**Six-axis floor-standing robot arm, 165 kg payload**

**Who needs it**
- We sell from a catalogue to car-body plants and the integrators who equip them.
- They want one arm for heavy spot-welding guns and for part handling.

**Performance**
- Payload 165 kg. Reach 2,650 mm from the vertical axis to the wrist centre.
- Load moments at the wrist: 911 N m on J4 and J5, 451 N m on J6.
- Speeds: 105°/s on J1 to J3, 130°/s on J4 and J5, 210°/s on J6.
- Travel: J1 a whole turn; J2 120°; J3 200° against the lower arm; J4 and J6 ±300°; J5 ±110°.
- Repeatability ±0.3 mm.

**Fit**
- Bolted base, with its sockets, within 1,000 × 700 mm.
- Mass 1,400 kg at most, without the cabinet.
- Tool face to ISO 9409-1-125-6-M10.
- Runs from our existing cabinet: three-phase 200 V servo power, 90 V for brakes, 5 V for position sensors.
- Guides the customer's hose bundle, up to 50 mm across, to the wrist.
- Delivered assembled and folded up.

**Duty and safety**
- Three shifts among weld spatter and dust.
- Holds its pose when power fails.
- J1 to J3 need hard stops that bear full drive torque. In a runaway at full load and speed, only cheap parts may be lost.
- Grease and cables are renewed with the arm bolted down.

**Business**
- 3,000 arms a year.
- Works cost €30,000, without the cabinet.

---

## What 165 kg at 2,650 mm asks of each axis

The payload weighs 1,619 N. A moment of 911 N m puts its centre 0.56 m from the wrist axes. With the lower arm leaning 75° forward, the reach is 312 + 1,075 × sin 75° + √(225² + 1,280²) = 2,650 mm.

J2 has the worst gravity load. I estimate 8.6 kN m at full stretch with the arm's own weight, to be confirmed by weighing the links. J3 sees 1,619 N × (1.30 + 0.56) m = 3.0 kN m from the payload alone. J1 carries no gravity torque but must swing the whole arm.

## Where the weight and the motors go

| Choice | Taken | Alternative, and why it loses |
|---|---|---|
| Elbow drive | Motor and reducer at J3 | A parallel linkage from the shoulder folds flat within 180°; J3 needs 200° |
| J2 gravity load | Spring balancer | Without help, 8.6 kN m meets a reducer rated at 4.41. A counterweight at 0.5 m needs 5,800 / 9.81 / 0.5 = 1,180 kg |
| Wrist motors | Above the elbow, with three shafts through the forearm | At the wrist, 36 kg moves out 1.2 m: 0.42 kN m more on J2, with motors in the spatter |
| J1 cables | Up through the axis | An outside loop must wrap round the turret for a whole turn |

## A balancer that works hardest at full stretch

The balancer swings on trunnions behind J2 and pulls a crank pin 228 mm from the axis. Three nested compression springs fit a 280 mm housing. Together they give 71 N/mm, and at full stretch they are compressed by about 360 mm: 26 kN. The lever there is 225 mm, so the balancer takes 5.8 kN m. With the arm upright the rod points almost at J2, and the torque nearly vanishes; the J2 drive then holds the outstretched forearm and payload alone. I estimate that 3.9 kN m at most is left for the J2 drive at any lean.

## Six drives against their loads

Trains are taken at 80% efficiency; the reducer's own rating caps the result.

| Axis | Total ratio | Needed, N m | Rated, N m | Motor at full speed, rpm |
|---|---|---|---|---|
| J1 | 200 | acceleration only | 3,524 (10,250 peak) | 3,504 |
| J2 | 192.4 | 3,900 | 4,410 | 3,367 |
| J3 | 192.75 | 3,000 plus forearm and wrist | 4,626 | 3,373 |
| J4 | 162 | 911 plus fork and flange | 980 | 3,510 |
| J5 | 162 | 911 plus fork and flange | 980 | 3,510 |
| J6 | 104.5 | 451 | 490 | 3,658 |

The motors allow 4,000 rpm. J4 and J5 also turn the shafts inside them, which brings the J6 motor to about 3,740 rpm.

Cycloidal reducers carry the joints on their own main bearings, helped at J5 by one more on the near side, and have little lost motion, which the repeatability needs. J2 and J3 share one 5.5 kW motor type and the wrist axes one 2.5 kW type; fewer types help the cost aim. Every motor has a brake. At J2 it holds 45 × 192.4 = 8,660 N m, against 3,900; at J3 8,670, against 3,000 plus forearm and wrist; at J4 and J5 12 × 162 = 1,944, against 911 plus fork and flange; at J6 1,254, against 451.

The lower arm is held to the J2 reducer by 21 M12 and six M16 screws of class 12.9. The M12 alone grip with 21 × 68 kN × 0.12 × 0.125 m = 21 kN m, against a drive peak of 11.

## A whole turn with a hard stop

A fixed block on the base would cost J1 travel: a 32 mm finger and a 34 mm stop at 277 mm radius take up 14°. So the stop is a lever that tips 14° each way and lets the finger reach the same place from either side. J1's peak torque puts about 52 kN on the buffer behind it, a steel tube of 40 × 4 mm: 52,000 / 380 mm² = 137 MPa at its screw holes, where the steel yields at 235. In a runaway the tube folds.

J2 and J3 strike blocks of soft aluminium 1.2° past their range. They are sized for the drive peaks. At J2, 11,025 N m / 0.226 m = 48.8 kN on 18 × 50 − 95 = 805 mm² is 61 MPa. The smaller J3 lug presses on 19.6 of its block's 20 mm, less the screw's hole: 12,250 N m / 0.209 m = 58.6 kN on 19.6 × 50 − 95 = 885 mm², or 66 MPa, on a metal whose least proof stress is 85. On 16 mm it would be about 83 MPa, with almost no margin. The payload can lean on this stop too: 15,250 N m makes 82 MPa before the forearm's weight, so block and lug must grow. The lug clears the guard and the lower arm by about 2 mm as drawn; the arm must be faced, and the guard cut, wider there if casting tolerances use that up. In a runaway the blocks are upset. Tubes and blocks each hang on one M6 screw. I estimate 4,400 J for J1, 3,900 J for J2 and 1,600 J for J3; crash tests must confirm these.

## A slim forearm with three shafts inside

The forearm tube is 136 mm outside with a 9 mm wall. At its rear end the payload gives 1,619 N × 1.44 m = 2.3 kN m, or 22 MPa on a section modulus of 107,000 mm³. A356-T6 yields at about 165 MPa, and even J3's whole peak of 12,250 N m makes only 114. But a runaway at J3 ends at about 165 kN × 0.209 m = 34 kN m, of which the tube bears a part. That and fatigue are still to be worked out; if either is too much, the tube needs a thicker wall.

Spur gears in the elbow casing drive the three concentric shafts. The outer feeds the J4 reducer. The inner two end in splines, which enter mitre gears in the wrist. The J6 drive then runs out along the J5 axis and passes three spur gears under a cover in the fork. J6 alone turns its shaft at 1,995 rpm; J4 and J5 add about 43.

Spring pins help the screws at the J5 reducer. If three took the whole peak, each would bear 2,450 N m / 51 mm / 3 = 16 kN, against 21 kN in single shear.

## Materials and processes at 3,000 a year

Patterns and core boxes pay at this volume, and welded frames would need far more labour. Iron is the cheap choice up to the elbow. The elbow casing and forearm are aluminium, as their weight loads J2. The fork stays in iron, for its wall falls to 7 mm over the J6 reducer; the wrist body is iron too.

| Pieces | Material | Process, and what it asks |
|---|---|---|
| Base | Cast iron | Sand cast, milled; draft, 3 mm stock |
| Turret, trunnion support, lower arm, wrist body, fork, balancer castings | Ductile iron | Sand cast, machined; cored rooms open to a face |
| Elbow casing, forearm | Aluminium A356 | Sand cast, T6, milled |
| Oval cover | Aluminium A356 | Sand cast, milled |
| Gears | 16MnCr5 | Turned, hobbed or milled, case-hardened, lapped in sets |
| J4 to J6 shafts, cable pipe, sleeves, spacers | Steel C45 | Turned; seal tracks hardened and ground |
| Balancer rod, trunnion and crank pins | 42CrMo4 | Turned from pre-hardened bar |
| Balancer springs | Spring steel | Coiled, ends ground, shot-peened |
| Connector box, guards, cable tray | Steel DC01 | Laser-cut and folded |
| Crush blocks; stop buffers | Aluminium 1050-H14; steel S235 | Sawn and drilled |

Bought parts include the motors, reducers, bearings, seals, connectors, cable clamps and fasteners.

## Thirteen cables through a turning column

Each motor has a power and a signal cable; one more serves the tool. They rise through a pipe of 98 mm bore. Half a turn over at least 0.6 m of free cable is 300° a metre, so the cable must be torsion-rated. Those of J1 and J2 end on the turret. The other nine round the shoulder, run inside the lower arm and arch over to the elbow casing.

The base clamp hangs under a tray that draws out through the back wall. With keyed plugs at the motors, a cable is meant to be changed with the arm bolted down. Grease baths have nipples and drain plugs on the outside. A post on the elbow carries a 100 mm hose clamp, and the wrist a 60 mm one.

## Building it and opening it again

1. The pipe, J1 reducer and centre gear go on the base; the turret is lowered over them.
2. The J2 drive, lower arm and trunnion support follow.
3. The springs are caged in a press. Three jacking screws hold the piston while the crank pin goes in free of load. Service uses the same threads.
4. Elbow, forearm and wrist follow. The wrist motors come last, because the gears are rocked through their openings until the splines enter.
5. Harness, guards and hose post finish the arm.

## Check against the brief

The model that follows shows the arm alone, without the cabinet and the 24 V supply beside it.

| Target | Verdict |
|---|---|
| 165 kg at 2,650 mm | Reach met; J2 and J3 torque rest on weight estimates, to be tested |
| Wrist moments | Drives give 980, 980 and 490 N m, less the fork's and flange's weight at J4 and J5; the made-to-order reducers' ratings are to be tested |
| Speeds | Met on motor speed; J1 acceleration to be tested |
| Travel | Met: 360°, 135°, 227°, ±360°, ±125°, ±360° |
| Repeatability | To be tested |
| Base 1,000 × 700 mm | Met: about 820 × 620 mm |
| 1,400 kg | Estimated at 1,210 kg; to be weighed |
| Tool face | Met: six M10 and a 10 mm dowel on 125 mm, centring bore 80 mm; a removable adapter plate sits on it |
| Cabinet supplies | Voltages met for motors, brakes and coders; the zone switch and tool socket also need 24 V, which isn't among them. A separate supply of 5 A, for their 0.1 + 2 = 2.1 A, is delivered with the arm and stands beside the cabinet on the plant's mains, at extra cost. The buyer must still be asked whether that will do, and whether the cabinet gives J2 and J3 their 100 A peaks |
| Hose bundle 50 mm | Size met: the smallest clamp is 60 mm; the hose's slack over J4's travel is to be tested |
| Delivered folded | Met: the lower arm rests 58.5° back, within its 60° |
| Spatter, dust, three shifts | To be tested; reducer and bearing lives are to be calculated first |
| Holds its pose | Met on brake ratings |
| Hard stops | Drive torque met at all three by their stresses; J3's margin, 66 MPa against 85, is to be tested, and its stop enlarged for the payload's weight. A runaway is to be tested at all three |
| Service in place | Grease met, by ports on the outside; a cable change is to be tested |
| €30,000 | Not costed, for want of quotes; iron castings, shared motor types and the balancer serve it |

The base width sets the anchor load. J2's peak and the balancer together give 16.8 kN m. Over 0.5 m and four M20 that is about 8 kN a screw, before the forces at J2 itself, 312 mm off the J1 axis and 670 mm up, are added; the full anchor load must be known before release.

Three weak spots remain. The near J5 bearing may see 11.5 kN of its 13.3 kN static rating; if its calculated life is short, the wrist must widen for a larger one. The balancer springs work at high stress, so their fatigue life needs a sum and then a rig. The wrist reducers have only about 8% in hand; if fork and flange take more than 69 N m at J4 or J5, stronger ones are needed.

design.py (build123d, millimetres) builds the pieces and their assembly, and ends with product, the parts list, where each made piece names the folder of its shop programs. Part 1 of 6:

FILE: design.py
"""Six-axis floor-mounted arm, 165 kg payload, 2650 mm reach, folded for shipping."""
import functools
import math
from contextlib import contextmanager
from typing import NamedTuple

from build123d import *


# ---------------------------------------------------------------- axes
SHOULDER = (-312, 670)  # J2, in x and z
ARM_LENGTH = 1075
ELBOW_OFFSET = 225
FOREARM_REACH = 1280
HAND_LENGTH = 215
LEAN, DIP, BEND = 58.5, 19, 39  # lower arm back from upright, forearm below level, hand down
J2_BACK, J2_FORWARD, J5_SWING = 60, 75, 125  # J2 from upright
J3_RANGE = (-1.5, 225.5)  # from the folded pose

# ---------------------------------------------------------------- shop sizes
STOCK = 3  # on cast faces that are machined
DRAFT = 1.5
LEAD_IN, RAMP = 0.8, 1.5  # a bore's chamfer; the length of a shaft's chamfer that a seal passes
TIGHT, BEARING_FIT = 0.03, 0.01  # interference of press fits and of bearing seats
PILOT_PLAY = 0.06  # off the pilots of motors and reducers
SQUEEZED, GROOVE_WIDTH = 0.78, 1.35  # depth and width of an O-ring's groove, in cords
PILOT_CORD, GLAND = 3.1, (4.7, 4.1)  # an O-ring round a pilot; what its step adds to the bore, and the step's depth
PITCH = {4: 0.7, 5: 0.8, 6: 1, 8: 1.25, 10: 1.5, 12: 1.75, 16: 2, 20: 2.5}
CLEAR = {4: 4.5, 5: 5.5, 6: 6.6, 8: 9, 10: 11, 12: 13.5, 16: 17.5, 20: 24}
HEAD = {4: (7, 3), 5: (8.5, 4), 6: (10, 5), 8: (13, 6), 10: (16, 8), 12: (18, 10), 16: (24, 14)}  # ISO 4762: across, key
SINK = {6: 11, 8: 15, 10: 18, 12: 20, 16: 26}  # counterbores

X, Y, Z = (1, 0, 0), (0, 1, 0), (0, 0, 1)
NX, NY, NZ = (-1, 0, 0), (0, -1, 0), (0, 0, -1)
ORIGIN = (0, 0, 0)


def polar(radius, angle, centre=(0, 0)):
    return centre[0] + radius * math.cos(math.radians(angle)), centre[1] + radius * math.sin(math.radians(angle))


def evenly(count, first=0):
    return [first + k * 360 / count for k in range(count)]


def in_threes(first, *spread):
    """Angles of three like groups."""
    return [middle + side for middle in evenly(3, first) for side in spread]


def around(radius, angles, centre=(0, 0)):
    return [polar(radius, angle, centre) for angle in angles]


def swung(angle, spots, centre=(0, 0)):
    """Spots that are given in a frame which is turned by an angle and stands at a centre."""
    return [polar(v, angle + 90, polar(u, angle, centre)) for u, v in spots]


def corners(u, v, centre=(0, 0)):
    return [(centre[0] + a, centre[1] + b) for a in (-u, u) for b in (-v, v)]


def on_x(x, spots):
    return [(x, y, z) for y, z in spots]


def on_y(y, spots):
    return [(x, y, z) for x, z in spots]


def on_z(z, spots):
    return [(x, y, z) for x, y in spots]


def frame(at, axis):
    """The place at a point whose z runs along an axis."""
    return Location(Plane(at, x_dir=Z if axis[0] and axis[1] else Y if axis[0] else X, z_dir=axis))


# ---------------------------------------------------------------- sketches and features
def closed(arcs):
    """A face inside arcs (start, middle, end) that straight lines join; a sharp corner has all three alike."""
    edges = []
    for (start, middle, end), following in zip(arcs, arcs[1:] + arcs[:1]):
        if math.dist(start, end) > 1e-6:
            edges.append(Edge.make_three_point_arc(start, middle, end))
        if math.dist(end, following[0]) > 1e-6:
            edges.append(Edge.make_line(end, following[0]))
    face = Face(Wire(edges))
    return face if face.normal_at().Z > 0 else -face


def polygon(points):
    """A sketch through corners (u, v) or (u, v, radius)."""
    arcs = []
    for before, (u, v, *radius), after in zip(points[-1:] + points[:-1], points, points[1:] + points[:1]):
        here = Vector(u, v)
        a, b = ((Vector(*p[:2]) - here).normalized() for p in (before, after))
        half, r = math.radians(a.get_angle(b)) / 2, radius[0] if radius else 0
        arcs.append([tuple(here + way * far) for way, far in ((a, r / math.tan(half)), ((a + b).normalized() if r else a, r / math.sin(half) - r), (b, r / math.tan(half)))])
    return closed(arcs)


def belt(circles):
    """A sketch wrapped anticlockwise round circles (u, v, radius); a negative radius is a hollow."""
    normals = []
    for (u, v, r), (u2, v2, r2) in zip(circles, circles[1:] + circles[:1]):
        normals.append(math.degrees(math.atan2(v2 - v, u2 - u) - math.acos((r - r2) / math.hypot(u2 - u, v2 - v))))
    arcs = []
    for (u, v, r), first, last in zip(circles, normals[-1:] + normals[:-1], normals):
        sweep = (last - first) % 360 if r > 0 else -((first - last) % 360)
        arcs.append([polar(r, first + sweep * k / 2, (u, v)) for k in range(3)])
    return closed(arcs)


def oblong(u0, u1, v0, v1, radius=0):
    return polygon([(u0, v0, radius), (u1, v0, radius), (u1, v1, radius), (u0, v1, radius)])


def disc(d, centre=(0, 0)):
    return Face(Wire.make_circle(d / 2)).moved(Location(centre))


def hexagon(across_flats):
    return polygon(around(across_flats / math.sqrt(3), evenly(6)))


def sheet_at(axis, level):
    """The plane across an axis: its u, v are y, z or x, z or x, y."""
    return Plane.YZ.offset(level) if axis[0] else Plane.XZ.offset(-level) if axis[1] else Plane.XY.offset(level)


def prism(sketch, axis, start, end, taper=0, edge=0):
    """A sketch drawn along X, Y or Z from start to end, narrowing by taper, its far edge rounded."""
    face, way = sketch.moved(Location(sheet_at(axis, start))), Vector(axis) * (end - start)
    if face.normal_at().dot(way) < 0:
        face = -face
    solid = Solid.extrude_taper(face, way, taper) if taper else Solid.extrude(face, way)
    if edge:
        solid = solid.fillet(edge, max(solid.faces(), key=lambda f: f.center().dot(way)).edges())
    return solid


def drawn(sketch, axis, parting, low, high, edge=0):
    """A cast lump with draft both ways from its parting."""
    return prism(sketch, axis, parting, low, DRAFT, edge).fuse(prism(sketch, axis, parting, high, DRAFT, edge))


def spun(section, at=ORIGIN, axis=Z):
    """A section of corners (radius, height) or (radius, height, rounding), turned about an axis."""
    return Solid.revolve(polygon(section).moved(Location(Plane.XZ)), 360, Axis.Z).moved(frame(at, axis))


def ring(d, bore, z0, z1, at=ORIGIN, axis=Z):
    return spun([(bore / 2, z0), (d / 2, z0), (d / 2, z1), (bore / 2, z1)], at, axis)


def unite(*solids):
    for solid in solids:
        add(solid)


def remove(*solids):
    for solid in solids:
        add(solid, mode=Mode.SUBTRACT)


# ---------------------------------------------------------------- machined features
class Cut(NamedTuple):
    """One machined feature. It starts at a point and goes down against the axis; over is the metal that may lie above that point."""
    kind: str
    at: tuple
    axis: tuple
    d: float
    depth: float
    inner: float = 0
    over: float = 0
    pitch: float = 0
    length: float = 0


def drilled(spots, axis, d, depth, over=0):
    return [Cut("drill", at, axis, d, depth, over=over) for at in spots]


def tapped(spots, axis, d, depth, over=0, pitch=0):
    return [Cut("tap", at, axis, d, depth, over=over, pitch=pitch or PITCH[d]) for at in spots]


def reamed(spots, axis, d, depth):
    return [Cut("ream", at, axis, d, depth) for at in spots]


def sunk(spots, axis, d, over):
    """Counterbores and spot faces, whose floors lie at the spots."""
    return [Cut("pocket", at, axis, d, 0, over=over) for at in spots]


def bolted(spots, axis, size, grip, over):
    """Counterbored clearance holes; the screws' heads bear at the spots."""
    return sunk(spots, axis, SINK[size], over) + drilled(spots, axis, CLEAR[size], grip + 1)


def seat(at, axis, d, depth, inner=None):
    """A fitting bore with a lead-in. It is cored, and its floor is cut in as far as inner; without inner it is cut from the solid."""
    return [Cut("bore" if inner is None else "seat", at, axis, d, depth, inner or 0)]


def sealed_seat(at, axis, d, depth, inner):
    """A cored seat with a step for an O-ring at its mouth."""
    return seat(at, axis, d + GLAND[0], GLAND[1], inner) + seat(tuple(Vector(at) - Vector(axis) * GLAND[1]), axis, d, depth - GLAND[1], inner)


def faced(at, axis, d, inner=0, over=2 * STOCK):
    """A round face that stands free."""
    return [Cut("face", at, axis, d, 0, inner, over)]


def spigot(at, axis, d, inner, height):
    """A face round a pilot that stands on it."""
    return [Cut("spigot", at, axis, d, 0, inner, height)]


def planed(at, axis, length, width, over=2 * STOCK):
    """An oblong face that stands free; its length runs along the frame's x."""
    return [Cut("plane", at, axis, width, 0, over=over, length=length)]


def slotted(at, axis, length, width, over):
    """A round-ended pocket whose floor lies at the point."""
    return [Cut("slot", at, axis, width, 0, over=over, length=length)]


def grooved(at, axis, length, across, width, depth):
    """A round-ended groove; length and across are those of its middle line."""
    return [Cut("groove", at, axis, across, depth, width, length=length)]


def drill_depth(cut):
    """How deep the drill's full diameter goes."""
    return cut.depth + {"tap": 2.5 * cut.pitch, "ream": 1.5}.get(cut.kind, 0)


def drill_size(cut):
    return {"tap": round(cut.d - cut.pitch + 0.001, 1), "ream": round(cut.d - 0.3, 1)}.get(cut.kind, cut.d)


def drill_point(d):
    return d / 2 / math.tan(math.radians(70))


def cutter(cut):
    """The room that a feature takes away."""
    r, top, floor = cut.d / 2, cut.over, -cut.depth
    if cut.kind in ("plane", "slot"):
        shape = oblong(-cut.length / 2, cut.length / 2, -r, r, r if cut.kind == "slot" else 10)
        return prism(shape, Z, 0, top).moved(frame(cut.at, cut.axis))
    if cut.kind == "groove":
        outer, inner = (oblong(-cut.length / 2 - grow, cut.length / 2 + grow, -r - grow, r + grow, r + grow) for grow in (cut.inner / 2, -cut.inner / 2))
        return prism(outer.cut(inner).face(), Z, floor, 0).moved(frame(cut.at, cut.axis))
    if cut.kind in ("drill", "tap", "ream"):
        core, end = drill_size(cut) / 2, -drill_depth(cut)
        wall = [(core, end), (core, floor), (r, floor)] if core < r else [(r, floor)]
        return spun([(0, end - drill_point(2 * core)), *wall, (r, top), (0, top)], cut.at, cut.axis)
    if cut.kind in ("seat", "bore"):
        return spun([(0, floor), (r, floor), (r, -LEAD_IN), (r + LEAD_IN, 0), (0, 0)], cut.at, cut.axis)
    return ring(cut.d, cut.inner * (cut.kind == "spigot"), 0, top, cut.at, cut.axis)


def machine(cuts):
    """Takes the features off the part that is being built: faces and seats one by one, holes in patterns."""
    holes = ("pocket", "drill", "tap", "ream")
    remove(*(cutter(cut) for cut in cuts if cut.kind not in holes))
    for kind in holes:
        if pattern := [cutter(cut) for cut in cuts if cut.kind == kind]:
            add(pattern, mode=Mode.SUBTRACT)


def threads_of(cuts):
    return [{"male": False, "d": c.d, "pitch": c.pitch, "from": c.at, "to": tuple(Vector(c.at) - Vector(c.axis) * c.depth)} for c in cuts if c.kind == "tap"]


# ---------------------------------------------------------------- turned shapes and teeth
def stepped(start, *steps, bore=False, edge=0.5):
    """Corners (diameter, z) of a shaft or bore from its steps (diameter, end), with a chamfer on each standing edge."""
    points, sign = [], -1 if bore else 1
    for k, (d, end) in enumerate(steps):
        rises = [not 0 <= n < len(steps) or sign * (d - steps[n][0]) > 4 * edge for n in (k - 1, k + 1)]
        broken, drilled_only = d - 2 * sign * edge, bore and d <= 16
        points += [(broken, start), (d, start + edge)] if rises[0] and not drilled_only else [(d, start)]
        points += [(d, end - edge), (broken, end)] if rises[1] and not drilled_only else [(d, end)]
        start = end
    return points


def ramped(outside, *tracks):
    """Draws the edges of the lands of these diameters out into ramps, which a seal's lip climbs unharmed."""
    points = list(outside)
    for k, (d, _) in enumerate(outside):
        for way in (-1, 1):
            if d in tracks and 0 <= k + way < len(outside) and outside[k + way][0] < d:
                points[k] = (d, outside[k + way][1] - way * RAMP)
    return points


class Turned(NamedTuple):
    """Outside and bore as corners (diameter, z) with z rising; grooves outside and recesses in the bore as (diameter, z0, z1)."""
    outside: list
    bore: list = []
    grooves: list = []
    recesses: list = []


def turn(shape):
    """Revolves a turned shape in the part that is being built."""
    inside = shape.bore or [(0, shape.outside[0][1]), (0, shape.outside[-1][1])]
    with BuildSketch(Plane.XZ) as section:
        add(polygon([(d / 2, z) for d, z in shape.outside + inside[::-1]]))
    revolve(section.sketch, Axis.Z)
    remove(*(ring(2 * d, d, z0, z1) for d, z0, z1 in shape.grooves), *(ring(d, 0, z0, z1) for d, z0, z1 in shape.recesses))


# Gears are lapped with their mates after hardening, and kept in sets
# J6, the longest train, loses 1.5 minutes of arc at the flange
BACKLASH, SPLINE_PLAY = 0.02, 0.1  # off each tooth of a gear, and of a splined shaft, which slides in its socket as both are hardened; in modules
PRESSURE_ANGLE = 20


class Teeth(NamedTuple):
    module: float
    count: int
    z0: float = 0
    z1: float = 0
    play: float = BACKLASH

    @property
    def backlash(self):
        return round(self.play * self.module, 3)

    @property
    def pitch_d(self):
        return self.module * self.count

    @property
    def tip_d(self):
        return round(self.module * (self.count + 2), 2)

    @property
    def root_d(self):
        return round(self.module * (self.count - 2.5), 2)


def flank(module, count, backlash, dedendum, points, past=0):
    """Radius and half the angle of an involute tooth, from root to tip."""
    pitch, angle = module * count / 2, math.radians(PRESSURE_ANGLE)
    base, root, tip = pitch * math.cos(angle), pitch - dedendum * module, pitch + module + past
    involute = lambda a: math.tan(a) - a
    half = (math.pi * module / 2 - backlash) / 2 / pitch + involute(angle)
    low = max(base, root)
    radii = [root] * (root < base) + [low + (tip - low) * (k / points) ** 1.3 for k in range(points + 1)]
    return [(r, math.degrees(half - involute(math.acos(min(base / r, 1))))) for r in radii]


def toothed(teeth):
    """Corners round all the teeth, a little past their tips; one stands on +x."""
    side = flank(teeth.module, teeth.count, teeth.backlash, 1.25, 4, 0.2)
    tooth = [(r, -a) for r, a in side] + side[::-1]
    return [polar(r, middle + a) for middle in evenly(teeth.count) for r, a in tooth]


def hob(teeth):
    """Cuts spur teeth or splines into the part that is being built."""
    remove(ring(teeth.tip_d + 6, 0, teeth.z0, teeth.z1).cut(prism(polygon(toothed(teeth)), Z, teeth.z0 - 1, teeth.z1 + 1)))


# Mitre gears have their apex at the origin; straight teeth
def cone_length(teeth):
    return teeth.pitch_d / math.sqrt(2)


def bevel_point(teeth, height, share=1.0):
    """Diameter and z at a height over the pitch cone, at a share of the way from the apex to the heel."""
    cone = cone_length(teeth)
    return round(math.sqrt(2) * (cone + height) * share, 2), round((cone - height) * share / math.sqrt(2), 2)


def bevel_head(teeth, face):
    """Corners of the blank: toe, heel and back cone."""
    heel = bevel_point(teeth, teeth.module)
    back = bevel_point(teeth, -1.7 * teeth.module)
    return [bevel_point(teeth, teeth.module, 1 - face / cone_length(teeth)), (heel[0] - 0.6, heel[1] - 0.25), (heel[0] - 0.6, heel[1] + 0.3), back]


def bevel_dish(teeth, face):
    """Corners of the hollow inside the toe."""
    share = 1 - face / cone_length(teeth)
    (tip, front), (root, floor) = (bevel_point(teeth, height * teeth.module, share) for height in (1, -1.7))
    return [(tip - 0.8, front), (root - 0.8, floor)]


def bevel_gap(teeth):
    """One gap at the heel, as corners (across, height over the pitch cone)."""
    count = teeth.count * math.sqrt(2)
    side = [polar(r, 180 / count - a) for r, a in flank(teeth.module, count, teeth.backlash, 1.35, 3)]
    side = [(v, u - cone_length(teeth)) for u, v in side]
    side.append((side[-1][0] + 0.6, side[-1][1] + 0.8))
    return [(-v, h) for v, h in side[::-1]] + side


def on_cone(teeth, across, height, share):
    cone = cone_length(teeth) * share
    return (cone + height) / math.sqrt(2), across, (cone - height) / math.sqrt(2)


def cut_bevel(teeth):
    """Cuts the gaps into the part that is being built; one lies on +x."""
    ends = [Wire.make_polygon([on_cone(teeth, v * share, h * share, share) for v, h in bevel_gap(teeth)]) for share in (0.5, 1.1)]
    gap = Solid.make_loft(ends, ruled=True)
    add([gap.rotate(Axis.Z, angle) for angle in evenly(teeth.count)], mode=Mode.SUBTRACT)


# ---------------------------------------------------------------- sheet metal
class Panel(NamedTuple):
    """A flat of a sheet piece: corners anticlockwise (or a sketch), holes (u, v, d), windows, and flaps (from, to, angle, panel) on its edges.
    A flap's own u runs back along that edge from its end, and its v away from the bend."""
    corners: list
    holes: list = []
    windows: list = []
    flaps: list = []


def plain(width, height, radius=0, **more):
    return Panel([(0, 0), (width, 0), (width, height, radius), (0, height, radius)], **more)


def edge_frame(start, end):
    return Location((*end, 0), math.degrees(math.atan2(start[1] - end[1], start[0] - end[0])))


def panel_sketch(panel):
    flat = polygon(panel.corners) if isinstance(panel.corners, list) else panel.corners
    openings = [disc(d, (u, v)) for u, v, d in panel.holes] + [polygon(w) for w in panel.windows]
    return (flat.cut(*openings) if openings else flat).face()


def fold(panel, t, place=Location()):
    """Adds a panel and its flaps to the part that is being built. Bends have an inner radius of one thickness."""
    add(prism(panel_sketch(panel), Z, 0, t).moved(place))
    for start, end, angle, flap in panel.flaps:
        root, height = place * edge_frame(start, end), 2 * t if angle > 0 else -t
        hinge = Axis((0, 0, height), X if angle > 0 else NX)
        section = Face(Wire.make_polygon([(0, 0, 0), (math.dist(start, end), 0, 0), (math.dist(start, end), 0, t), (0, 0, t)]))
        add(Solid.revolve(section, abs(angle), hinge).moved(root))
        fold(flap, t, root * Location((0, 0, height), (angle, 0, 0)) * Location((0, 0, -height)))


def hat(width, span, height, foot, t, foot_holes, top_holes=()):
    """A strap along v over a span, with two legs and two feet; the underside of its top lies at z = 0."""
    half = span / 2 - t
    sole = plain(width, foot, 3, holes=foot_holes)
    leg = plain(width, height - 3 * t, flaps=[((width, height - 3 * t), (0, height - 3 * t), 90, sole)])
    top = [(-width / 2, -half), (width / 2, -half), (width / 2, half), (-width / 2, half)]
    return Panel(top, list(top_holes), flaps=[(top[0], top[1], -90, leg), (top[2], top[3], -90, leg)])


# ================================================================ bought units
BEARINGS = {"6011": (55, 90, 18), "6004": (20, 42, 12), "6202": (15, 35, 11), "6805": (25, 37, 7), "6806": (30, 42, 7), "6807": (35, 47, 7),
            "6826": (130, 165, 18), "6828": (140, 175, 18), "6903": (17, 30, 7), "6906": (30, 47, 9), "6911": (55, 80, 13)}  # ISO 15: bore, outside, width
# These two are greased for life, as they lie on the dry side of the shaft seals, and have C3 clearance, as both rings sit tight beside a pressed gear
SEALED = ("6807", "6903")  # their lips aren't drawn


class Reducer(NamedTuple):
    """Two-stage cycloidal reducer. Its carrier's mounting face lies at z = 0 and the rest below."""
    kind: str
    ratio: float
    rated: int  # N m
    tilt: int  # N m, across its axis
    length: float
    carrier: float
    race: float  # the case's bore, which takes the two main bearings
    body: float
    flange: tuple  # diameter, top, bottom
    hollow: float
    sun: float
    posts: float  # angle of the first of the carrier's three posts
    case_cuts: list
    carrier_cuts: list
    seal_at: float  # O-ring groove in the case's pilot
    nose: tuple = ()  # diameter and thickness of a wider output flange
    pilot: float = 0
    closed: bool = False  # an end wall, and two bearings that carry the sun
    face_seals: list = []  # O-rings as mean diameter, cord and level: in the carrier's face, or in the back of the case's flange
    outlet: tuple = ()  # where old grease leaves through the carrier's face
    bearing: float = 0.13  # a main bearing's share of the length

    @property
    def title(self):
        return f"{self.kind}, {self.flange[0]} across, {self.ratio:g} to 1, rated {self.rated} N m, tilting moment {self.tilt} N m"


PILOT_HEIGHT = 4
CARRIER_DOWEL, FLANGE_DOWEL = (8, 20), (8, 16)  # they share the torque with the screws of J4 and J5, and of J6
PLUG = (12, 1.5, 9)  # DIN 908: thread, pitch, length
NIPPLE = (10, 1, 5.5)  # DIN 71412
GREASE_WAY, OUTLET_SEAL = 8, (14, 2)  # drillings for grease; mean diameter and cord of the O-ring where one crosses a carrier's face


def port(spots, axis, fitting, depth, over=0):
    return tapped(spots, axis, fitting[0], depth, over, fitting[1])


J1_FLOOR, J1_TOP = 150, 275  # the carrier's face on the base; the turret's face on the case
J1_CARRIER_BOLTS = around(160, in_threes(0, -21, -7, 7, 21))
J1_CASE_BOLTS = around(235, (15, 30, 45, 130, 145, 217.5, 232.5, 247.5, 262.5, 277.5, 292.5, 307.5, 322.5, 337.5))
J1_DRAIN = polar(165, 82)
J1_SUN_AT, J1_SUN_BEARING = 248, BEARINGS["6826"]  # it lies in the carrier, and the sun stands on it
J1_REDUCER = Reducer("hollow cycloidal reducer, made to order", 36.4, 4900, 20000, 135, 370, 400, 430, (510, -75, J1_FLOOR - J1_TOP), 150, 146, 0,
                     tapped(on_z(J1_FLOOR - J1_TOP, [(x, -y) for x, y in J1_CASE_BOLTS]), NZ, 16, 30),
                     bolted(on_z(-96, J1_CARRIER_BOLTS), NZ, 16, 96, 40) + sunk([(0, 0, J1_FLOOR - J1_SUN_AT)], NZ, J1_SUN_BEARING[1], 20),
                     -129, face_seals=[(354, 3, 0)], outlet=(J1_DRAIN[0], -J1_DRAIN[1]))

J2_FACE, J2_SEAT = -116, -60  # y of the carrier's face and of the case's flange
J2_SMALL = around(125, in_threes(90, -30, -20, -10, 0, 10, 20, 30))
J2_LARGE = around(96, in_threes(90, -8, 8))
J2_CASE_BOLTS = around(171, evenly(16, 11.25))
J2_REDUCER = Reducer("cycloidal reducer", 192.4, 4410, 8800, 140, 276, 300, 316, (370, -26, J2_FACE - J2_SEAT), 60, 40, 90,
                     drilled(on_z(-26, J2_CASE_BOLTS), Z, CLEAR[12], 31),
                     tapped(on_z(0, J2_SMALL), Z, 12, 24) + tapped(on_z(0, J2_LARGE), Z, 16, 33), -66, outlet=polar(102, 55))

J3_FACE, J3_SEAT = -228, -174
J3_SMALL = around(113, in_threes(60, -31.5, -18.9, -6.3, 6.3, 18.9, 31.5))
J3_LARGE = around(88, in_threes(60, -10, 10))
J3_CASE_BOLTS = around(151, evenly(16, 11.25))
J3_REDUCER = Reducer("cycloidal reducer, compact series", 192.75, 4900, 11000, 125, 248, 268, 282, (325, -26, J3_FACE - J3_SEAT), 60, 40, 60,
                     drilled(on_z(-26, J3_CASE_BOLTS), Z, CLEAR[12], 29),
                     tapped(on_z(0, J3_SMALL), Z, 10, 20) + tapped(on_z(0, J3_LARGE), Z, 16, 29), -64, outlet=polar(79, -26))

J4_FACE, J4_SEAT = 165, 245  # behind the wrist centre
J4_CARRIER_BOLTS, J4_DOWELS = (around(57, angles) for angles in (in_threes(0, -18, 0, 18), evenly(3, 60)))
J4_CASE_BOLTS = around(91, evenly(12)[1:])
J4_REDUCER = Reducer("hollow cycloidal reducer, made to order", 81, 980, 2400, 100, 132, 150, 166, (199, -66, J4_FACE - J4_SEAT), 70, 66, 0,
                     drilled(on_z(-66, J4_CASE_BOLTS), Z, CLEAR[8], 15), bolted(on_z(-67, J4_CARRIER_BOLTS), NZ, 8, 67, 20) + reamed(on_z(0, J4_DOWELS), Z, CARRIER_DOWEL[0], 11.5),
                     -86, (164, 15), 90, face_seals=[(146, 2, 0)])

J5_FACE, J5_SEAT, J5_BACK = 52, 96, -56
J5_CARRIER_BOLTS, J5_DOWELS = (around(51, angles) for angles in (in_threes(60, -18, 0, 18), evenly(3)))
J5_CASE_BOLTS, J5_CASE_DOWELS = (around(82, angles) for angles in (evenly(12, 15), evenly(2)))
J5_REDUCER = Reducer("flat cycloidal reducer, made to order", 81, 980, 1900, 60, 120, 134, 144, (182, J5_FACE - J5_SEAT, J5_BACK), 37, 33, 60,
                     drilled(on_z(J5_FACE - J5_SEAT, J5_CASE_BOLTS), Z, CLEAR[8], 13) + reamed(on_z(J5_FACE - J5_SEAT, J5_CASE_DOWELS), Z, CARRIER_DOWEL[0], 13),
                     bolted(on_z(-43, J5_CARRIER_BOLTS), NZ, 8, 43, 18) + reamed(on_z(0, J5_DOWELS), Z, CARRIER_DOWEL[0], 11.5),
                     -36, pilot=84, closed=True, face_seals=[(115, 1.5, 0), (146, 2, J5_BACK)])

J6_FACE, J6_SEAT = 195, 170  # ahead of the wrist centre
J6_CLOCKED = (0, 157.5)  # two dowels, not opposite each other, so that the flange fits one way only
J6_CARRIER_BOLTS, J6_DOWELS = (around(47, angles) for angles in ([a for a in evenly(16) if a not in J6_CLOCKED], J6_CLOCKED))
J6_CASE_BOLTS = around(78, (-54, -18, 18, 54, 126, 162, 198, 234))
J6_OUTLET = (91, 0, -16)  # in the case's flange, on the far side
J6_REDUCER = Reducer("flat cycloidal reducer with crossed rollers, made to order", 57, 490, 1100, 42, 106, 122, 134, (184, -3, J6_SEAT - J6_FACE), 37, 33, 0,
                     bolted(on_z(-12, J6_CASE_BOLTS), Z, 8, 13, 10) + sunk([J6_OUTLET], X, 17.5, 2) + port([J6_OUTLET], X, PLUG, 12) + drilled([J6_OUTLET], X, 5, 32),
                     tapped(on_z(0, J6_CARRIER_BOLTS), Z, 6, 9) + reamed(on_z(0, J6_DOWELS), Z, FLANGE_DOWEL[0], 9), -32, pilot=63, closed=True, face_seals=[(68, 1.5, 0)], bearing=0.19)

STAGE = (0.3, 0.65, 0.86)  # shares of the length: output flange, discs, holding flange
RING_PINS = 24
RACEWAY = (4, 1.2)  # width and depth of a main bearing's raceway in the carrier
SUN_JOURNAL, CARRIER_BEARING, WALL_BEARING = 30, BEARINGS["6906"], BEARINGS["6806"]  # of a closed unit's sun
CORD = 3  # O-rings in the reducers' pilots


def main_bearings(unit):
    """The shares of the length at which the two begin."""
    return STAGE[0] - unit.bearing, STAGE[1]


def end_wall(unit):
    """Where a closed unit's end wall begins, and where its hub and the sun end."""
    return -unit.length - 0.5, -unit.length - 0.5 - WALL_BEARING[2]


def sun_bearings(unit):
    """Size and level of each, and whether the case holds it."""
    if unit.closed:
        return [("6906", -CARRIER_BEARING[2], False), ("6806", end_wall(unit)[1], True)]
    return [("6826", J1_FLOOR - J1_SUN_AT - J1_SUN_BEARING[2], False)] * (unit is J1_REDUCER)


def crank_circle(unit):
    """Radius at which the three crankshafts stand, and their diameter."""
    return (unit.carrier + unit.hollow) / 4, (unit.carrier - unit.hollow) / 5


def post_sketch(unit, angle, grow=0):
    radius, outer = crank_circle(unit)[0], unit.carrier / 2 - 2 + grow
    inner = radius - grow
    return closed([[polar(outer, angle + a) for a in (-28 - grow, 0, 28 + grow)], [polar(inner, angle + a) for a in (28 + grow, 0, -28 - grow)]])


def raceway(unit, share, play=0):
    middle, half = -(share + unit.bearing / 2) * unit.length, RACEWAY[0] / 2 + play
    return ring(unit.carrier + 2, unit.carrier - 2 * (RACEWAY[1] + 4 * play), middle - half, middle + half)


def face_grooves(unit, in_case):
    return [ring(d + GROOVE_WIDTH * cord, d - GROOVE_WIDTH * cord, z, z + SQUEEZED * cord * (1 if in_case else -1)) for d, cord, z in unit.face_seals if bool(z) == in_case]


def make_reducer_case(unit):
    top, bottom = -(unit.nose[1] + 1 if unit.nose else min(8, -unit.flange[1])), min(unit.flange[2], unit.seal_at - 4, -0.9 * unit.length)
    pin = (unit.race - unit.carrier) / 3
    with BuildPart() as case:
        unite(ring(unit.body - PILOT_PLAY, unit.race, bottom, top), ring(unit.flange[0], unit.race, unit.flange[2], unit.flange[1]))
        add([ring(pin, 0, -STAGE[1] * unit.length, -STAGE[0] * unit.length, (*p, 0)) for p in around(unit.race / 2, evenly(RING_PINS, 7.5))])
        if unit.closed:
            outer, hub, (wall, end) = unit.race / 2 + 2, WALL_BEARING[1] / 2, end_wall(unit)
            lip = [(SUN_JOURNAL / 2 + 1, end - 1.2), (SUN_JOURNAL / 2 + 1, end - 0.3), (hub - 1.5, end - 0.3), (hub - 1.5, end)]  # it stops the outer ring, and shields the balls
            add(spun([(outer, bottom), (outer, wall - 5), (hub + 5, wall - 5), (hub + 5, end - 1.2), *lip, (hub, end), (hub, wall), (outer - 2, wall), (outer - 2, bottom)]))
            windows = [closed([[polar(r, middle + way * a) for a in (-48, 0, 48)] for r, way in ((outer - 7, 1), (outer - 28, -1))]) for middle in evenly(3, unit.posts - 20)]
            remove(*(prism(window, Z, end, wall) for window in windows))  # for grease, and for the screws of the J5 carrier
        remove(ring(unit.body + 1, unit.body - 1.6 * CORD, unit.seal_at - 0.65 * CORD, unit.seal_at + 0.65 * CORD), *face_grooves(unit, True))
        machine(unit.case_cuts)
    return case.part


def make_reducer_carrier(unit):
    front, rear, end = (-share * unit.length for share in STAGE)
    radius, crank = crank_circle(unit)
    with BuildPart() as carrier:
        unite(ring(unit.carrier - PILOT_PLAY, unit.hollow, front, 0), *(prism(post_sketch(unit, a), Z, rear, front) for a in evenly(3, unit.posts)))
        add(ring(unit.carrier - PILOT_PLAY, unit.hollow, end, rear))
        if unit.nose:
            add(ring(unit.nose[0], unit.hollow, -unit.nose[1], 0))
        if unit.pilot:
            add(ring(unit.pilot - PILOT_PLAY, unit.hollow, 0, PILOT_HEIGHT))
        add([ring(crank, 0, end, front + 2, (*p, 0)) for p in around(radius, evenly(3, unit.posts + 60))], mode=Mode.SUBTRACT)
        remove(*(raceway(unit, share, 0.05) for share in main_bearings(unit)), *face_grooves(unit, False))
        if unit.closed:
            remove(ring(CARRIER_BEARING[1], 0, -CARRIER_BEARING[2], 0), ring(CARRIER_BEARING[1] - 4, 0, 0, PILOT_HEIGHT))
        if unit.outlet:
            (d, cord), at = OUTLET_SEAL, (*unit.outlet, 0)
            remove(ring(GREASE_WAY, 0, front, 0, at), ring(d + GROOVE_WIDTH * cord, d - GROOVE_WIDTH * cord, -SQUEEZED * cord, 0, at))
        machine(unit.carrier_cuts)
    return carrier.part


def make_reducer_crank(unit):
    """A crankshaft with its planet gear, whose teeth aren't drawn."""
    radius, crank = crank_circle(unit)
    planet = 2 * min(radius - unit.sun / 2 - 0.5, unit.race / 2 - radius - 0.5)
    with BuildPart() as shaft:
        turn(Turned(stepped(-unit.length, (planet, -0.88 * unit.length), (crank, 2 - STAGE[0] * unit.length))))
    return shaft.part


def make_reducer_disc(unit):
    """A cycloid disc, whose lobes aren't drawn."""
    radius, crank = crank_circle(unit)
    with BuildPart() as plate:
        add(ring(unit.race - (unit.race - unit.carrier) / 3 - 1, unit.hollow, -0.16 * unit.length, 0))
        add([prism(post_sketch(unit, a, 1.5), Z, -unit.length, 1) for a in evenly(3, unit.posts)], mode=Mode.SUBTRACT)
        add([ring(crank, 0, -unit.length, 1, (*p, 0)) for p in around(radius, evenly(3, unit.posts + 60))], mode=Mode.SUBTRACT)
    return plate.part


def make_reducer_bearing(unit):
    """One of the two main bearings; the outer one carries the lip seal."""
    with BuildPart() as bearing:
        unite(ring(unit.race, unit.carrier + 0.04, -unit.bearing * unit.length, 0), raceway(unit, 0))
    return bearing.part


class Motor(NamedTuple):
    """AC servo motor with brake and pulse coder. Its flange's face lies at z = 0, its shaft points up."""
    kw: float
    rated: int  # N m, as are the next two
    peak: int
    brake: int
    square: float
    length: float
    pilot: float
    bolt_circle: float
    bolt: int
    shaft: tuple  # diameter, length
    key: tuple  # width, height over the shaft
    draw_screw: int
    kg: float
    socket: int  # the thread of the power and brake socket
    coder: float  # across its cap

    @property
    def title(self):
        return f"AC servo motor 200 V {self.kw} kW, {self.rated} N m, {self.peak} N m peak, 4000 rpm, with 90 V brake of {self.brake} N m, shaft seal and absolute pulse coder"


MAIN_MOTOR = Motor(4.5, 22, 64, 35, 174, 215, 114.3, 200, 12, (35, 55), (10, 3), 8, 29, 40, 56)
ARM_MOTOR = MAIN_MOTOR._replace(kw=5.5, rated=30, peak=83, brake=45, length=260, kg=38)  # J2 and J3
WRIST_MOTOR = Motor(2.5, 9, 27, 12, 130, 170, 110, 145, 8, (24, 40), (8, 3), 6, 12, 23, 48)
MOTOR_FLANGE, MOTOR_PILOT, MOTOR_CORD = 18, 6, 2
CODER_LENGTH = 48
BRAKE_SHARE = 0.25
SOCKET_HEIGHT, SIGNAL_SOCKET, SIGNAL_HEIGHT = 18, 17, 10
SOCKETS = {40: (1.5, "630 V, 3 x 100 A peak, earth and brake"), 23: (1, "630 V, 3 x 40 A peak, earth and brake"), 17: (1, "12 poles, screened")}  # pitch, contacts
PLUG_GRIP = 8  # of a coupling ring on its socket


def motor_bolts(motor, centre=(0, 0)):
    return around(motor.bolt_circle / 2, evenly(4, 45), centre)


def motor_section(motor):
    half = motor.square / 2
    short = (motor.bolt_circle / 2 - HEAD[motor.bolt][0] / 2 - 2) * math.sqrt(2) - half
    return polygon([(*tuple(Vector(half, v).rotate(Axis.Z, a))[:2], 4) for a in evenly(4) for v in (-short, short)])


def make_motor_stator(motor):
    half, end = motor.square / 2, -motor.length * (1 - BRAKE_SHARE)
    with BuildPart() as stator:
        unite(prism(oblong(-half, half, -half, half, 10), Z, -MOTOR_FLANGE, 0), prism(motor_section(motor), Z, end, -MOTOR_FLANGE), ring(motor.pilot - PILOT_PLAY, 0, 0, MOTOR_PILOT))
        remove(ring(motor.shaft[0] + 0.2, 0, end, MOTOR_PILOT), ring(half + 1, 0, end + 15, -30))
        remove(ring(motor.pilot + 1, motor.pilot - 1.6 * MOTOR_CORD, 1.2, 3.8))
        machine(drilled(on_z(0, motor_bolts(motor)), Z, CLEAR[motor.bolt], MOTOR_FLANGE + 1))
    return stator.part


def make_motor_brake(motor):
    """The spring brake's housing; the power and brake socket stands on its back."""
    start = -motor.length * (1 - BRAKE_SHARE)
    with BuildPart() as brake:
        add(prism(motor_section(motor), Z, start, -motor.length, edge=3))
        remove(ring(motor.shaft[0] + 0.2, 0, -motor.length, start), ring(motor.square * 0.6 + 1, 0, start - 22, start - 10))
        add(ring(motor.socket, 0, -motor.length - SOCKET_HEIGHT, -motor.length, (*motor_socket(motor), 0)))
    return brake.part


def motor_socket(motor):
    return motor.square / 2 - motor.socket / 2 - 4, 0


def make_motor_coder(motor):
    r, end = motor.coder / 2, -motor.length - CODER_LENGTH
    with BuildPart() as coder:
        add(spun([(0, -motor.length), (r, -motor.length), (r - 3, end, 8), (0, end)]))
        add(ring(SIGNAL_SOCKET, 0, end - SIGNAL_HEIGHT, end))
    return coder.part


def motor_sockets(motor):
    """Thread and end of the power socket and of the signal socket."""
    return (motor.socket, (*motor_socket(motor), -motor.length - SOCKET_HEIGHT)), (SIGNAL_SOCKET, (0, 0, -motor.length - CODER_LENGTH - SIGNAL_HEIGHT))


def plug_gland(size):
    """Where the cable leaves an angled plug, along its x."""
    return 1.4 * size, 0, 0.6 * size


def make_motor_plug(size):
    """A keyed plug with its coupling ring; the socket ends at z = 0. Its shell is set to the cable's direction."""
    reach, _, high = plug_gland(size)
    with BuildPart() as plug:
        add(spun([(size / 2, -PLUG_GRIP), (size / 2 + 3, -PLUG_GRIP), (size / 2 + 3, 2), (size / 2, 2), (size / 2, high + size / 2, size / 4), (0, high + size / 2), (0, 0), (size / 2, 0)]))
        add(ring(0.75 * size, 0, 0, reach, (0, 0, high), X))
    return plug.part


def draw_thread(motor):
    return tapped([(0, 0, motor.shaft[1])], Z, motor.draw_screw, 20)


def make_motor_rotor(motor):
    (d, length), (width, high), start = motor.shaft, motor.key, -motor.length * (1 - BRAKE_SHARE)
    with BuildPart() as rotor:
        turn(Turned(stepped(1 - motor.length, (d, start - 21), (motor.square * 0.6, start - 11), (d, start + 16), (motor.square / 2, -31), (d, length))))
        add(prism(oblong(-width / 2, width / 2, length - 28, length - 6, width / 2), X, 0, d / 2 + high))
        machine(draw_thread(motor))
    return rotor.part


def keyway(motor):
    """Width of the keyway in a hub on the motor's shaft, and how far it reaches from the axis."""
    return motor.key[0] + 0.04, motor.shaft[0] / 2 + motor.key[1] + 0.3


def cut_keyway(motor, z0, z1):
    width, reach = keyway(motor)
    remove(prism(oblong(0, reach, -width / 2, width / 2), Z, z0, z1))


SLIP = 0.02  # a hub on a motor's shaft
INPUT_LENGTH, INPUT_SEAT = 100, 82  # from the motor's face: the input gear's tip, and the head of its draw screw


def make_input_gear():
    """The sun shaft of the J2 and J3 reducers, on the motor's shaft; its teeth aren't drawn."""
    d, length = MAIN_MOTOR.shaft
    with BuildPart() as gear:
        turn(Turned(stepped(10, (54, length + 4), (J2_REDUCER.sun, INPUT_LENGTH)), stepped(10, (d + SLIP, length), (CLEAR[8], INPUT_SEAT), (SINK[8], INPUT_LENGTH), bore=True)))
        cut_keyway(MAIN_MOTOR, 10, length)
    return gear.part


def make_turned(shape):
    with BuildPart() as piece:
        turn(shape)
    return piece.part


J1_GEAR_AT, J1_GEAR_SEAT, J1_BEARING_AT = 292, 142, 320
J1_SLEEVE = Turned(stepped(J1_SUN_AT, (J1_SUN_BEARING[0], J1_SUN_AT + J1_SUN_BEARING[2]), (138, 268), (J1_REDUCER.sun, J1_GEAR_AT), (J1_GEAR_SEAT, J1_BEARING_AT), (140.04, J1_BEARING_AT + 18)),
                   stepped(J1_SUN_AT, (118, J1_BEARING_AT + 18), bore=True))  # the J1 reducer's hollow sun, with ground seats
WRIST_SUN_BORE, J4_SUN_BORE = 20, 54
SUN_RELIEF = (20.4, 4)  # a wrist sun's bore under its bearings, and how far past them: the bevel's shank grips between the two, and leaves them their play
J4_SUN = (-125, -70)


def make_wrist_sun(unit):
    (wall, end), (wide, past), front = end_wall(unit), SUN_RELIEF, -CARRIER_BEARING[2]
    bore = stepped(end, (wide, wall + past), (WRIST_SUN_BORE, front - past), (wide, 0), bore=True)
    return make_turned(Turned(stepped(end, (SUN_JOURNAL, wall), (unit.sun, front), (SUN_JOURNAL, 0)), bore))


def make_j4_sun():
    return make_turned(Turned(stepped(J4_SUN[0], (J4_REDUCER.sun, J4_SUN[1])), stepped(J4_SUN[0], (J4_SUN_BORE, J4_SUN[1]), bore=True, edge=1)))


def make_screw(d, length):
    across, key = HEAD[d]
    with BuildPart() as screw:
        add(spun([(0, -length), (d / 2 - 0.6, -length), (d / 2, 0.6 - length), (d / 2, 0), (across / 2, 0), (across / 2, 0.9 * d), (across / 2 - 0.1 * d, d), (0, d)]))
        remove(prism(hexagon(key), Z, 0.45 * d, d))
    return screw.part


def make_ring(d, bore, height):
    with BuildPart() as piece:
        add(ring(d, bore, 0, height))
    return piece.part


def make_bush(d, bore, length):
    return make_turned(Turned(stepped(0, (d, length)), [(bore + 1, 0), (bore, 0.5), (bore, length - 0.5), (bore + 1, length)]))


def make_bearing_ring(size, outer):
    """The outer ring with its raceway, or the inner ring with the row of balls."""
    bore, d, width = BEARINGS[size]
    wall, ball = 0.26 * (d - bore), 0.32 * (d - bore)
    with BuildPart() as race:
        add(make_bush(d, d - wall, width) if outer else make_bush(bore + wall, bore, width))
        with Locations((0, 0, width / 2)):
            Torus((d + bore) / 4, ball / 2 + 0.02 * outer, mode=Mode.SUBTRACT if outer else Mode.ADD)
    return race.part


def make_o_ring(d, cord):
    with BuildPart() as seal:
        Torus((d + cord) / 2, cord / 2)
    return seal.part


def make_oval_o_ring(length, across, cord):
    """An O-ring as it lies in a round-ended groove."""
    with BuildPart() as seal:
        with BuildSketch(Plane.YZ), Locations((across / 2, 0)):
            Circle(cord / 2)
        sweep(path=oblong(-length / 2, length / 2, -across / 2, across / 2, across / 2).outer_wire())
    return seal.part


SEAL_PRESS, BUSH_PRESS = 0.3, 0.06  # as sold, over their seats' sizes
BUSH_CLOSES = 0.06  # a bush's bore is sold so much over its size, and closes to it as it is pressed in


def make_lip_seal(bore, d, width):
    """Its open side, which faces the grease, is up."""
    r, wall = (d + SEAL_PRESS) / 2, min(2, (d - bore) / 8, width / 3)
    lip = bore / 2 + 1.25 * wall
    with BuildPart() as seal:
        add(spun([(bore / 2, 0), (r, 0), (r, width), (r - wall, width), (r - wall, wall), (lip, wall), (lip, width - wall), (bore / 2, width - wall)]))
    return seal.part


SEALING_CAP = (J2_REDUCER.hollow, 8)


def make_sealing_cap():
    r, width = (SEALING_CAP[0] + SEAL_PRESS) / 2, SEALING_CAP[1]
    with BuildPart() as cap:
        add(spun([(0, 0), (r, 0), (r, -width), (r - 2, -width), (r - 2, -2), (0, -2)]))
    return cap.part


CIRCLIPS = {25: (23.9, 1.2, 3), 55: (52, 2, 5),  # DIN 471: groove, thickness, width
            30: (31, 1.5, -2), 35: (36, 1.5, -2.3), 47: (48.2, 1.5, -2.3)}  # snap rings SB for bores, which reach inward


def make_circlip(size):
    groove, thick, width = CIRCLIPS[size]
    with BuildPart() as clip:
        add(ring(*sorted((groove, groove + 2 * width), reverse=True), 0, thick))
        remove(prism(oblong(0, size, -2, 2), Z, 0, thick))
    return clip.part


def clip_groove(size, at):
    return CIRCLIPS[size][0], at, at + CIRCLIPS[size][1] + 0.1


EYES = {10: (17, 25, 8, 45, 25), 16: (27, 35, 12, 63, 35)}  # DIN 580: shank, collar, its height, ring outside and inside


def make_eye_bolt(d):
    shank, collar, high, outer, inner = EYES[d]
    with BuildPart() as bolt:
        add(spun([(0, -shank), (d / 2, -shank), (d / 2, 0), (collar / 2, 0), (collar / 2, high / 2), (collar / 5, high), (0, high)]))
        with Locations(Location((0, 0, outer / 2 + 0.5), (90, 0, 0))):
            Torus((outer + inner) / 4, (outer - inner) / 4)
    return bolt.part


def make_plug():
    with BuildPart() as plug:
        turn(Turned(stepped(-PLUG[2], (PLUG[0], 0), (17, 3))))
        remove(prism(hexagon(6), Z, -3, 3))
    return plug.part


GREASE_NIPPLE_D = 10  # thread, major diameter
GREASE_NIPPLE_DEEP = 5.5  # length of the thread
GREASE_NIPPLE_AF = 11  # hexagon, across flats
GREASE_NIPPLE_BODY = 3  # height of the hexagon
GREASE_NIPPLE_ANGLE = 0  # the head's lean from the thread's axis
GREASE_NIPPLE_Z = 3  # height at which the head's axis leaves the thread's
GREASE_NIPPLE_OUT = 0  # along the head's axis to its foot
GREASE_NIPPLE_HEAD = 6.5  # diameter of the head's bead, which the coupler grips

def make_grease_nipple():
    lean = math.radians(GREASE_NIPPLE_ANGLE)
    along = (math.sin(lean), 0, math.cos(lean))
    with BuildPart() as nipple:
        Cylinder(GREASE_NIPPLE_D / 2, GREASE_NIPPLE_DEEP, align=(Align.CENTER, Align.CENTER, Align.MAX))
        chamfer(nipple.edges().group_by(Axis.Z)[0], 0.6)
        with BuildSketch():
            RegularPolygon(GREASE_NIPPLE_AF / 2, 6, major_radius=False, rotation=30)  # a flat faces +x
        extrude(amount=GREASE_NIPPLE_BODY)
        with BuildSketch(Plane(origin=(0, 0, GREASE_NIPPLE_Z), x_dir=(along[2], 0, -along[0]), z_dir=(0, -1, 0))):  # half the head
            f = GREASE_NIPPLE_OUT
            Polygon((0, 0), (3, 0), (3, f), (2.45, f + 1.4), (2.45, f + 2.8), (GREASE_NIPPLE_HEAD / 2, f + 3.8), (GREASE_NIPPLE_HEAD / 2, f + 4.9), (1.6, f + 7.5), (0, f + 7.5), align=None)
        revolve(axis=Axis((0, 0, GREASE_NIPPLE_Z), along))
        with Locations(Plane(origin=(0, 0, GREASE_NIPPLE_Z), x_dir=(along[2], 0, -along[0]), z_dir=along).offset(GREASE_NIPPLE_OUT + 7.5)):
            Cylinder(1, 1, mode=Mode.SUBTRACT)
            with Locations((0, 0, -0.9)):
                Sphere(0.9)  # the ball that closes it
        with Locations((0, 0, -GREASE_NIPPLE_DEEP)):
            Cylinder(1.25, GREASE_NIPPLE_DEEP + GREASE_NIPPLE_Z, align=(Align.CENTER, Align.CENTER, Align.MIN), mode=Mode.SUBTRACT)
    return nipple.part


def make_nut(d, across_flats, height):
    with BuildPart() as nut:
        add(prism(hexagon(across_flats), Z, 0, height))
        remove(ring(d, 0, 0, height))
    return nut.part


# Where two or three pins locate a joint they are spring pins, which give to the scatter of their holes
SPRING_PINS = {8: (1.5, 1.8, 1, 42.76), 10: (2, 2.2, 1.2, 70.16), 12: (2.5, 2.2, 1.4, 104.1)}  # ISO 8752: wall, taper, slot as fitted, kN in double shear


def make_spring_pin(d, length):
    """As it sits in its hole; its slot faces -y."""
    wall, taper, slot, _ = SPRING_PINS[d]
    with BuildPart() as pin:
        turn(Turned([(d - wall, 0), (d, taper), (d, length - taper), (d - wall, length)], [(d - 2 * wall, 0), (d - 2 * wall, length)]))
        remove(prism(oblong(-slot / 2, slot / 2, -d, 0), Z, 0, length))
    return pin.part


CLINCH_HOLE = 8.7


def make_clinch_nut():
    with BuildPart() as nut:
        unite(ring(11, 6, 0, 4), ring(CLINCH_HOLE, 6, -0.9, 0))
    return nut.part


TIE_POST = (17, 240, 16)  # across flats, length, and length of its M10 stud
TIE_POST_THREAD = tapped([(0, 0, TIE_POST[1])], Z, 8, 18)


def make_tie_post():
    with BuildPart() as post:
        unite(prism(hexagon(TIE_POST[0]), Z, 0, TIE_POST[1]), ring(10, 0, -TIE_POST[2], 0))
        machine(TIE_POST_THREAD)
    return post.part


RING_TERMINAL_BARE_HOLE = 6.4  # hole in the palm
RING_TERMINAL_BARE_B = 10  # palm width
RING_TERMINAL_BARE_T = 1.7  # palm thickness
RING_TERMINAL_BARE_L = 23  # length overall
RING_TERMINAL_BARE_TUBE = 5.5  # tube diameter
RING_TERMINAL_BARE_INNER = 3.8  # tube bore
RING_TERMINAL_BARE_BARREL = 8  # tube length for the crimp


def make_ring_terminal_bare_lug():
    end = RING_TERMINAL_BARE_L - RING_TERMINAL_BARE_B / 2
    with BuildPart() as lug:
        with BuildSketch():
            Circle(RING_TERMINAL_BARE_B / 2)
            with Locations((RING_TERMINAL_BARE_B / 4, 0)):
                Rectangle(RING_TERMINAL_BARE_B / 2 + 0.2, RING_TERMINAL_BARE_B)
            Circle(RING_TERMINAL_BARE_HOLE / 2, mode=Mode.SUBTRACT)
        extrude(amount=RING_TERMINAL_BARE_T)
        with BuildSketch(Plane.YZ.offset(RING_TERMINAL_BARE_B / 2)):  # the flat palm opens into the tube
            with Locations((0, RING_TERMINAL_BARE_T / 2)):
                RectangleRounded(RING_TERMINAL_BARE_B, RING_TERMINAL_BARE_T, 0.2 * RING_TERMINAL_BARE_T)
        with BuildSketch(Plane.YZ.offset(end - RING_TERMINAL_BARE_BARREL)):
            with Locations((0, RING_TERMINAL_BARE_TUBE / 2)):
                RectangleRounded(RING_TERMINAL_BARE_TUBE, RING_TERMINAL_BARE_TUBE, RING_TERMINAL_BARE_TUBE / 2 - 0.02)  # as good as round
        loft()
        with BuildSketch(Plane.YZ.offset(end - RING_TERMINAL_BARE_BARREL)):
            with Locations((0, RING_TERMINAL_BARE_TUBE / 2)):
                Circle(RING_TERMINAL_BARE_TUBE / 2)
        extrude(amount=RING_TERMINAL_BARE_BARREL)
        with BuildSketch(Plane.YZ.offset(end)):
            with Locations((0, RING_TERMINAL_BARE_TUBE / 2)):
                Circle(RING_TERMINAL_BARE_INNER / 2)
        extrude(amount=-RING_TERMINAL_BARE_BARREL, mode=Mode.SUBTRACT)
        with Locations((end - RING_TERMINAL_BARE_BARREL + 1.3, 0, RING_TERMINAL_BARE_TUBE)):
            Cylinder(0.8, RING_TERMINAL_BARE_TUBE, mode=Mode.SUBTRACT)  # to see that the wire is home
    return lug.part


CONNECTOR = (43, 140, 32, 130)  # bulkhead housing of size 24B: flange, and its screws' spacing
CONNECTOR_HEIGHT = 30


def make_connector():
    wide, long, *spacing = CONNECTOR
    with BuildPart() as housing:
        unite(prism(oblong(-wide / 2, wide / 2, -long / 2, long / 2, 4), Z, 0, 4), prism(oblong(-20, 20, -59, 59, 5), Z, 4, CONNECTOR_HEIGHT), prism(oblong(-17, 17, -52, 52, 2), Z, -14, 0))
        remove(prism(oblong(-17, 17, -55, 55, 3), Z, 14, CONNECTOR_HEIGHT))
        unite(prism(oblong(-3, 3, -40, 40), Z, 14, 26))  # contact insert
        for side in (-1, 1):  # locking levers
            add(prism(polygon([(side * 30, 8), (side * 52, 8), (side * 58, 40), (side * 46, 42)]), X, 20, 23))
            add(prism(polygon([(side * 30, 8), (side * 52, 8), (side * 58, 40), (side * 46, 42)]), X, -23, -20))
        machine(drilled(on_z(4, corners(spacing[0] / 2, spacing[1] / 2)), Z, CLEAR[4], 5))
    return housing.part


GROMMET_HOLE = 14


def make_grommet(sheet):
    """Pushed in from above, its tapered lip first."""
    d, tip = GROMMET_HOLE, -sheet - 3
    return make_turned(Turned([(d - 2, tip), (d + 1.4, -sheet), (d, -sheet), (d, 0), (d + 4, 0), (d + 4, 1.5), (d + 3, 2)], [(7, tip), (7, 2)]))


def make_tube_plug(d, bore):
    return make_turned(Turned([(bore - 2, -14), (bore, -12), (bore, 0), (d, 0), (d, 1.5), (d - 3, 3)], [(bore - 5, -14), (bore - 5, -1), (0, -1)]))


EDGE_SEAL = (500, 1.5, 6)  # a rubber channel on a sheet's edge: length, wall, depth


def make_edge_seal(sheet):
    """The sheet's edge lies on z = 0, along x."""
    long, wall, deep = EDGE_SEAL
    with BuildPart() as seal:
        add(prism(oblong(-sheet / 2 - wall, sheet / 2 + wall, -deep, wall, 0.5), X, -long / 2, long / 2))
        remove(prism(oblong(-sheet / 2, sheet / 2, -deep, 0), X, -long / 2, long / 2))
    return seal.part


class Clamp(NamedTuple):
    """A split frame with a rubber insert for each cable, which its two screws draw shut. It stands on z = 0."""
    size: tuple
    along: tuple  # the cables' direction
    ways: dict  # where each cable passes
    screws: list


# Each motor has a power cable and a signal cable
CABLES = {"J1": 16, "J2": 19, "J3": 19, "J4": 12, "J5": 12, "J6": 12, **{f"J{k} signal": 8 for k in range(1, 7)}, "tool": 10}


def make_cable_clamp(clamp):
    long, wide, high = clamp.size
    with BuildPart() as frame_and_inserts:
        add(prism(oblong(-long / 2, long / 2, -wide / 2, wide / 2, 4), Z, 0, high))
        add([ring(CABLES[name], 0, -high, high, at, clamp.along) for name, at in clamp.ways.items()], mode=Mode.SUBTRACT)
        machine(drilled(on_z(high, clamp.screws), Z, CLEAR[8], high + 1))
    return frame_and_inserts.part


BATTERY_CASE = (72, 128, 38)
BATTERY_EARS = [(0, -72), (0, 72)]


def make_battery_case():
    wide, long, high = BATTERY_CASE
    with BuildPart() as case:
        unite(prism(oblong(-wide / 2, wide / 2, -long / 2, long / 2, 8), Z, 0, high, edge=4), prism(oblong(-12, 12, -79, 79, 6), Z, 0, 4))
        add([ring(12, 0, high, high + 5, (8, y, 0)) for y in (-40, 40)])  # the lid's thumb screws
        add(ring(GROMMET_HOLE - 1, 6, -6, 0))  # its lead leaves by this nozzle
        machine(drilled(on_z(4, BATTERY_EARS), Z, CLEAR[6], 5))
    return case.part


SWITCH_SCREWS = [(0, -52), (0, 52)]


def make_zone_switch():
    with BuildPart() as switch:
        unite(prism(oblong(-24, 24, -62, 62, 5), Z, 0, 8), prism(oblong(-24, 24, -42, 42, 5), Z, 8, 58, edge=4))
        add([ring(18, 0, 58, 61, (0, y, 0)) for y in (-20, 20)])  # sensing heads, 2 under the dog's path
        machine(drilled(on_z(8, SWITCH_SCREWS), Z, CLEAR[6], 9))
    return switch.part


SOCKET_EARS, SOCKET_GLAND = [(-30, 0), (30, 0)], (0, 31, 15)


def make_tool_socket():
    """A closed box that stands on the casing; its cable comes in by a gland in its side."""
    with BuildPart() as socket:
        unite(prism(oblong(-37, 37, -15, 15, 14), Z, 0, 4), prism(oblong(-22, 22, -15, 15, 4), Z, 4, 28, edge=2), ring(26, 0, 28, 42), ring(18, 0, -18, 0, SOCKET_GLAND, Y))
        machine(drilled(on_z(4, SOCKET_EARS), Z, CLEAR[6], 5))
    return socket.part


# ================================================================ base
BASE_X, BASE_Y, BASE_CORNER = 345, 305, 22  # half sizes
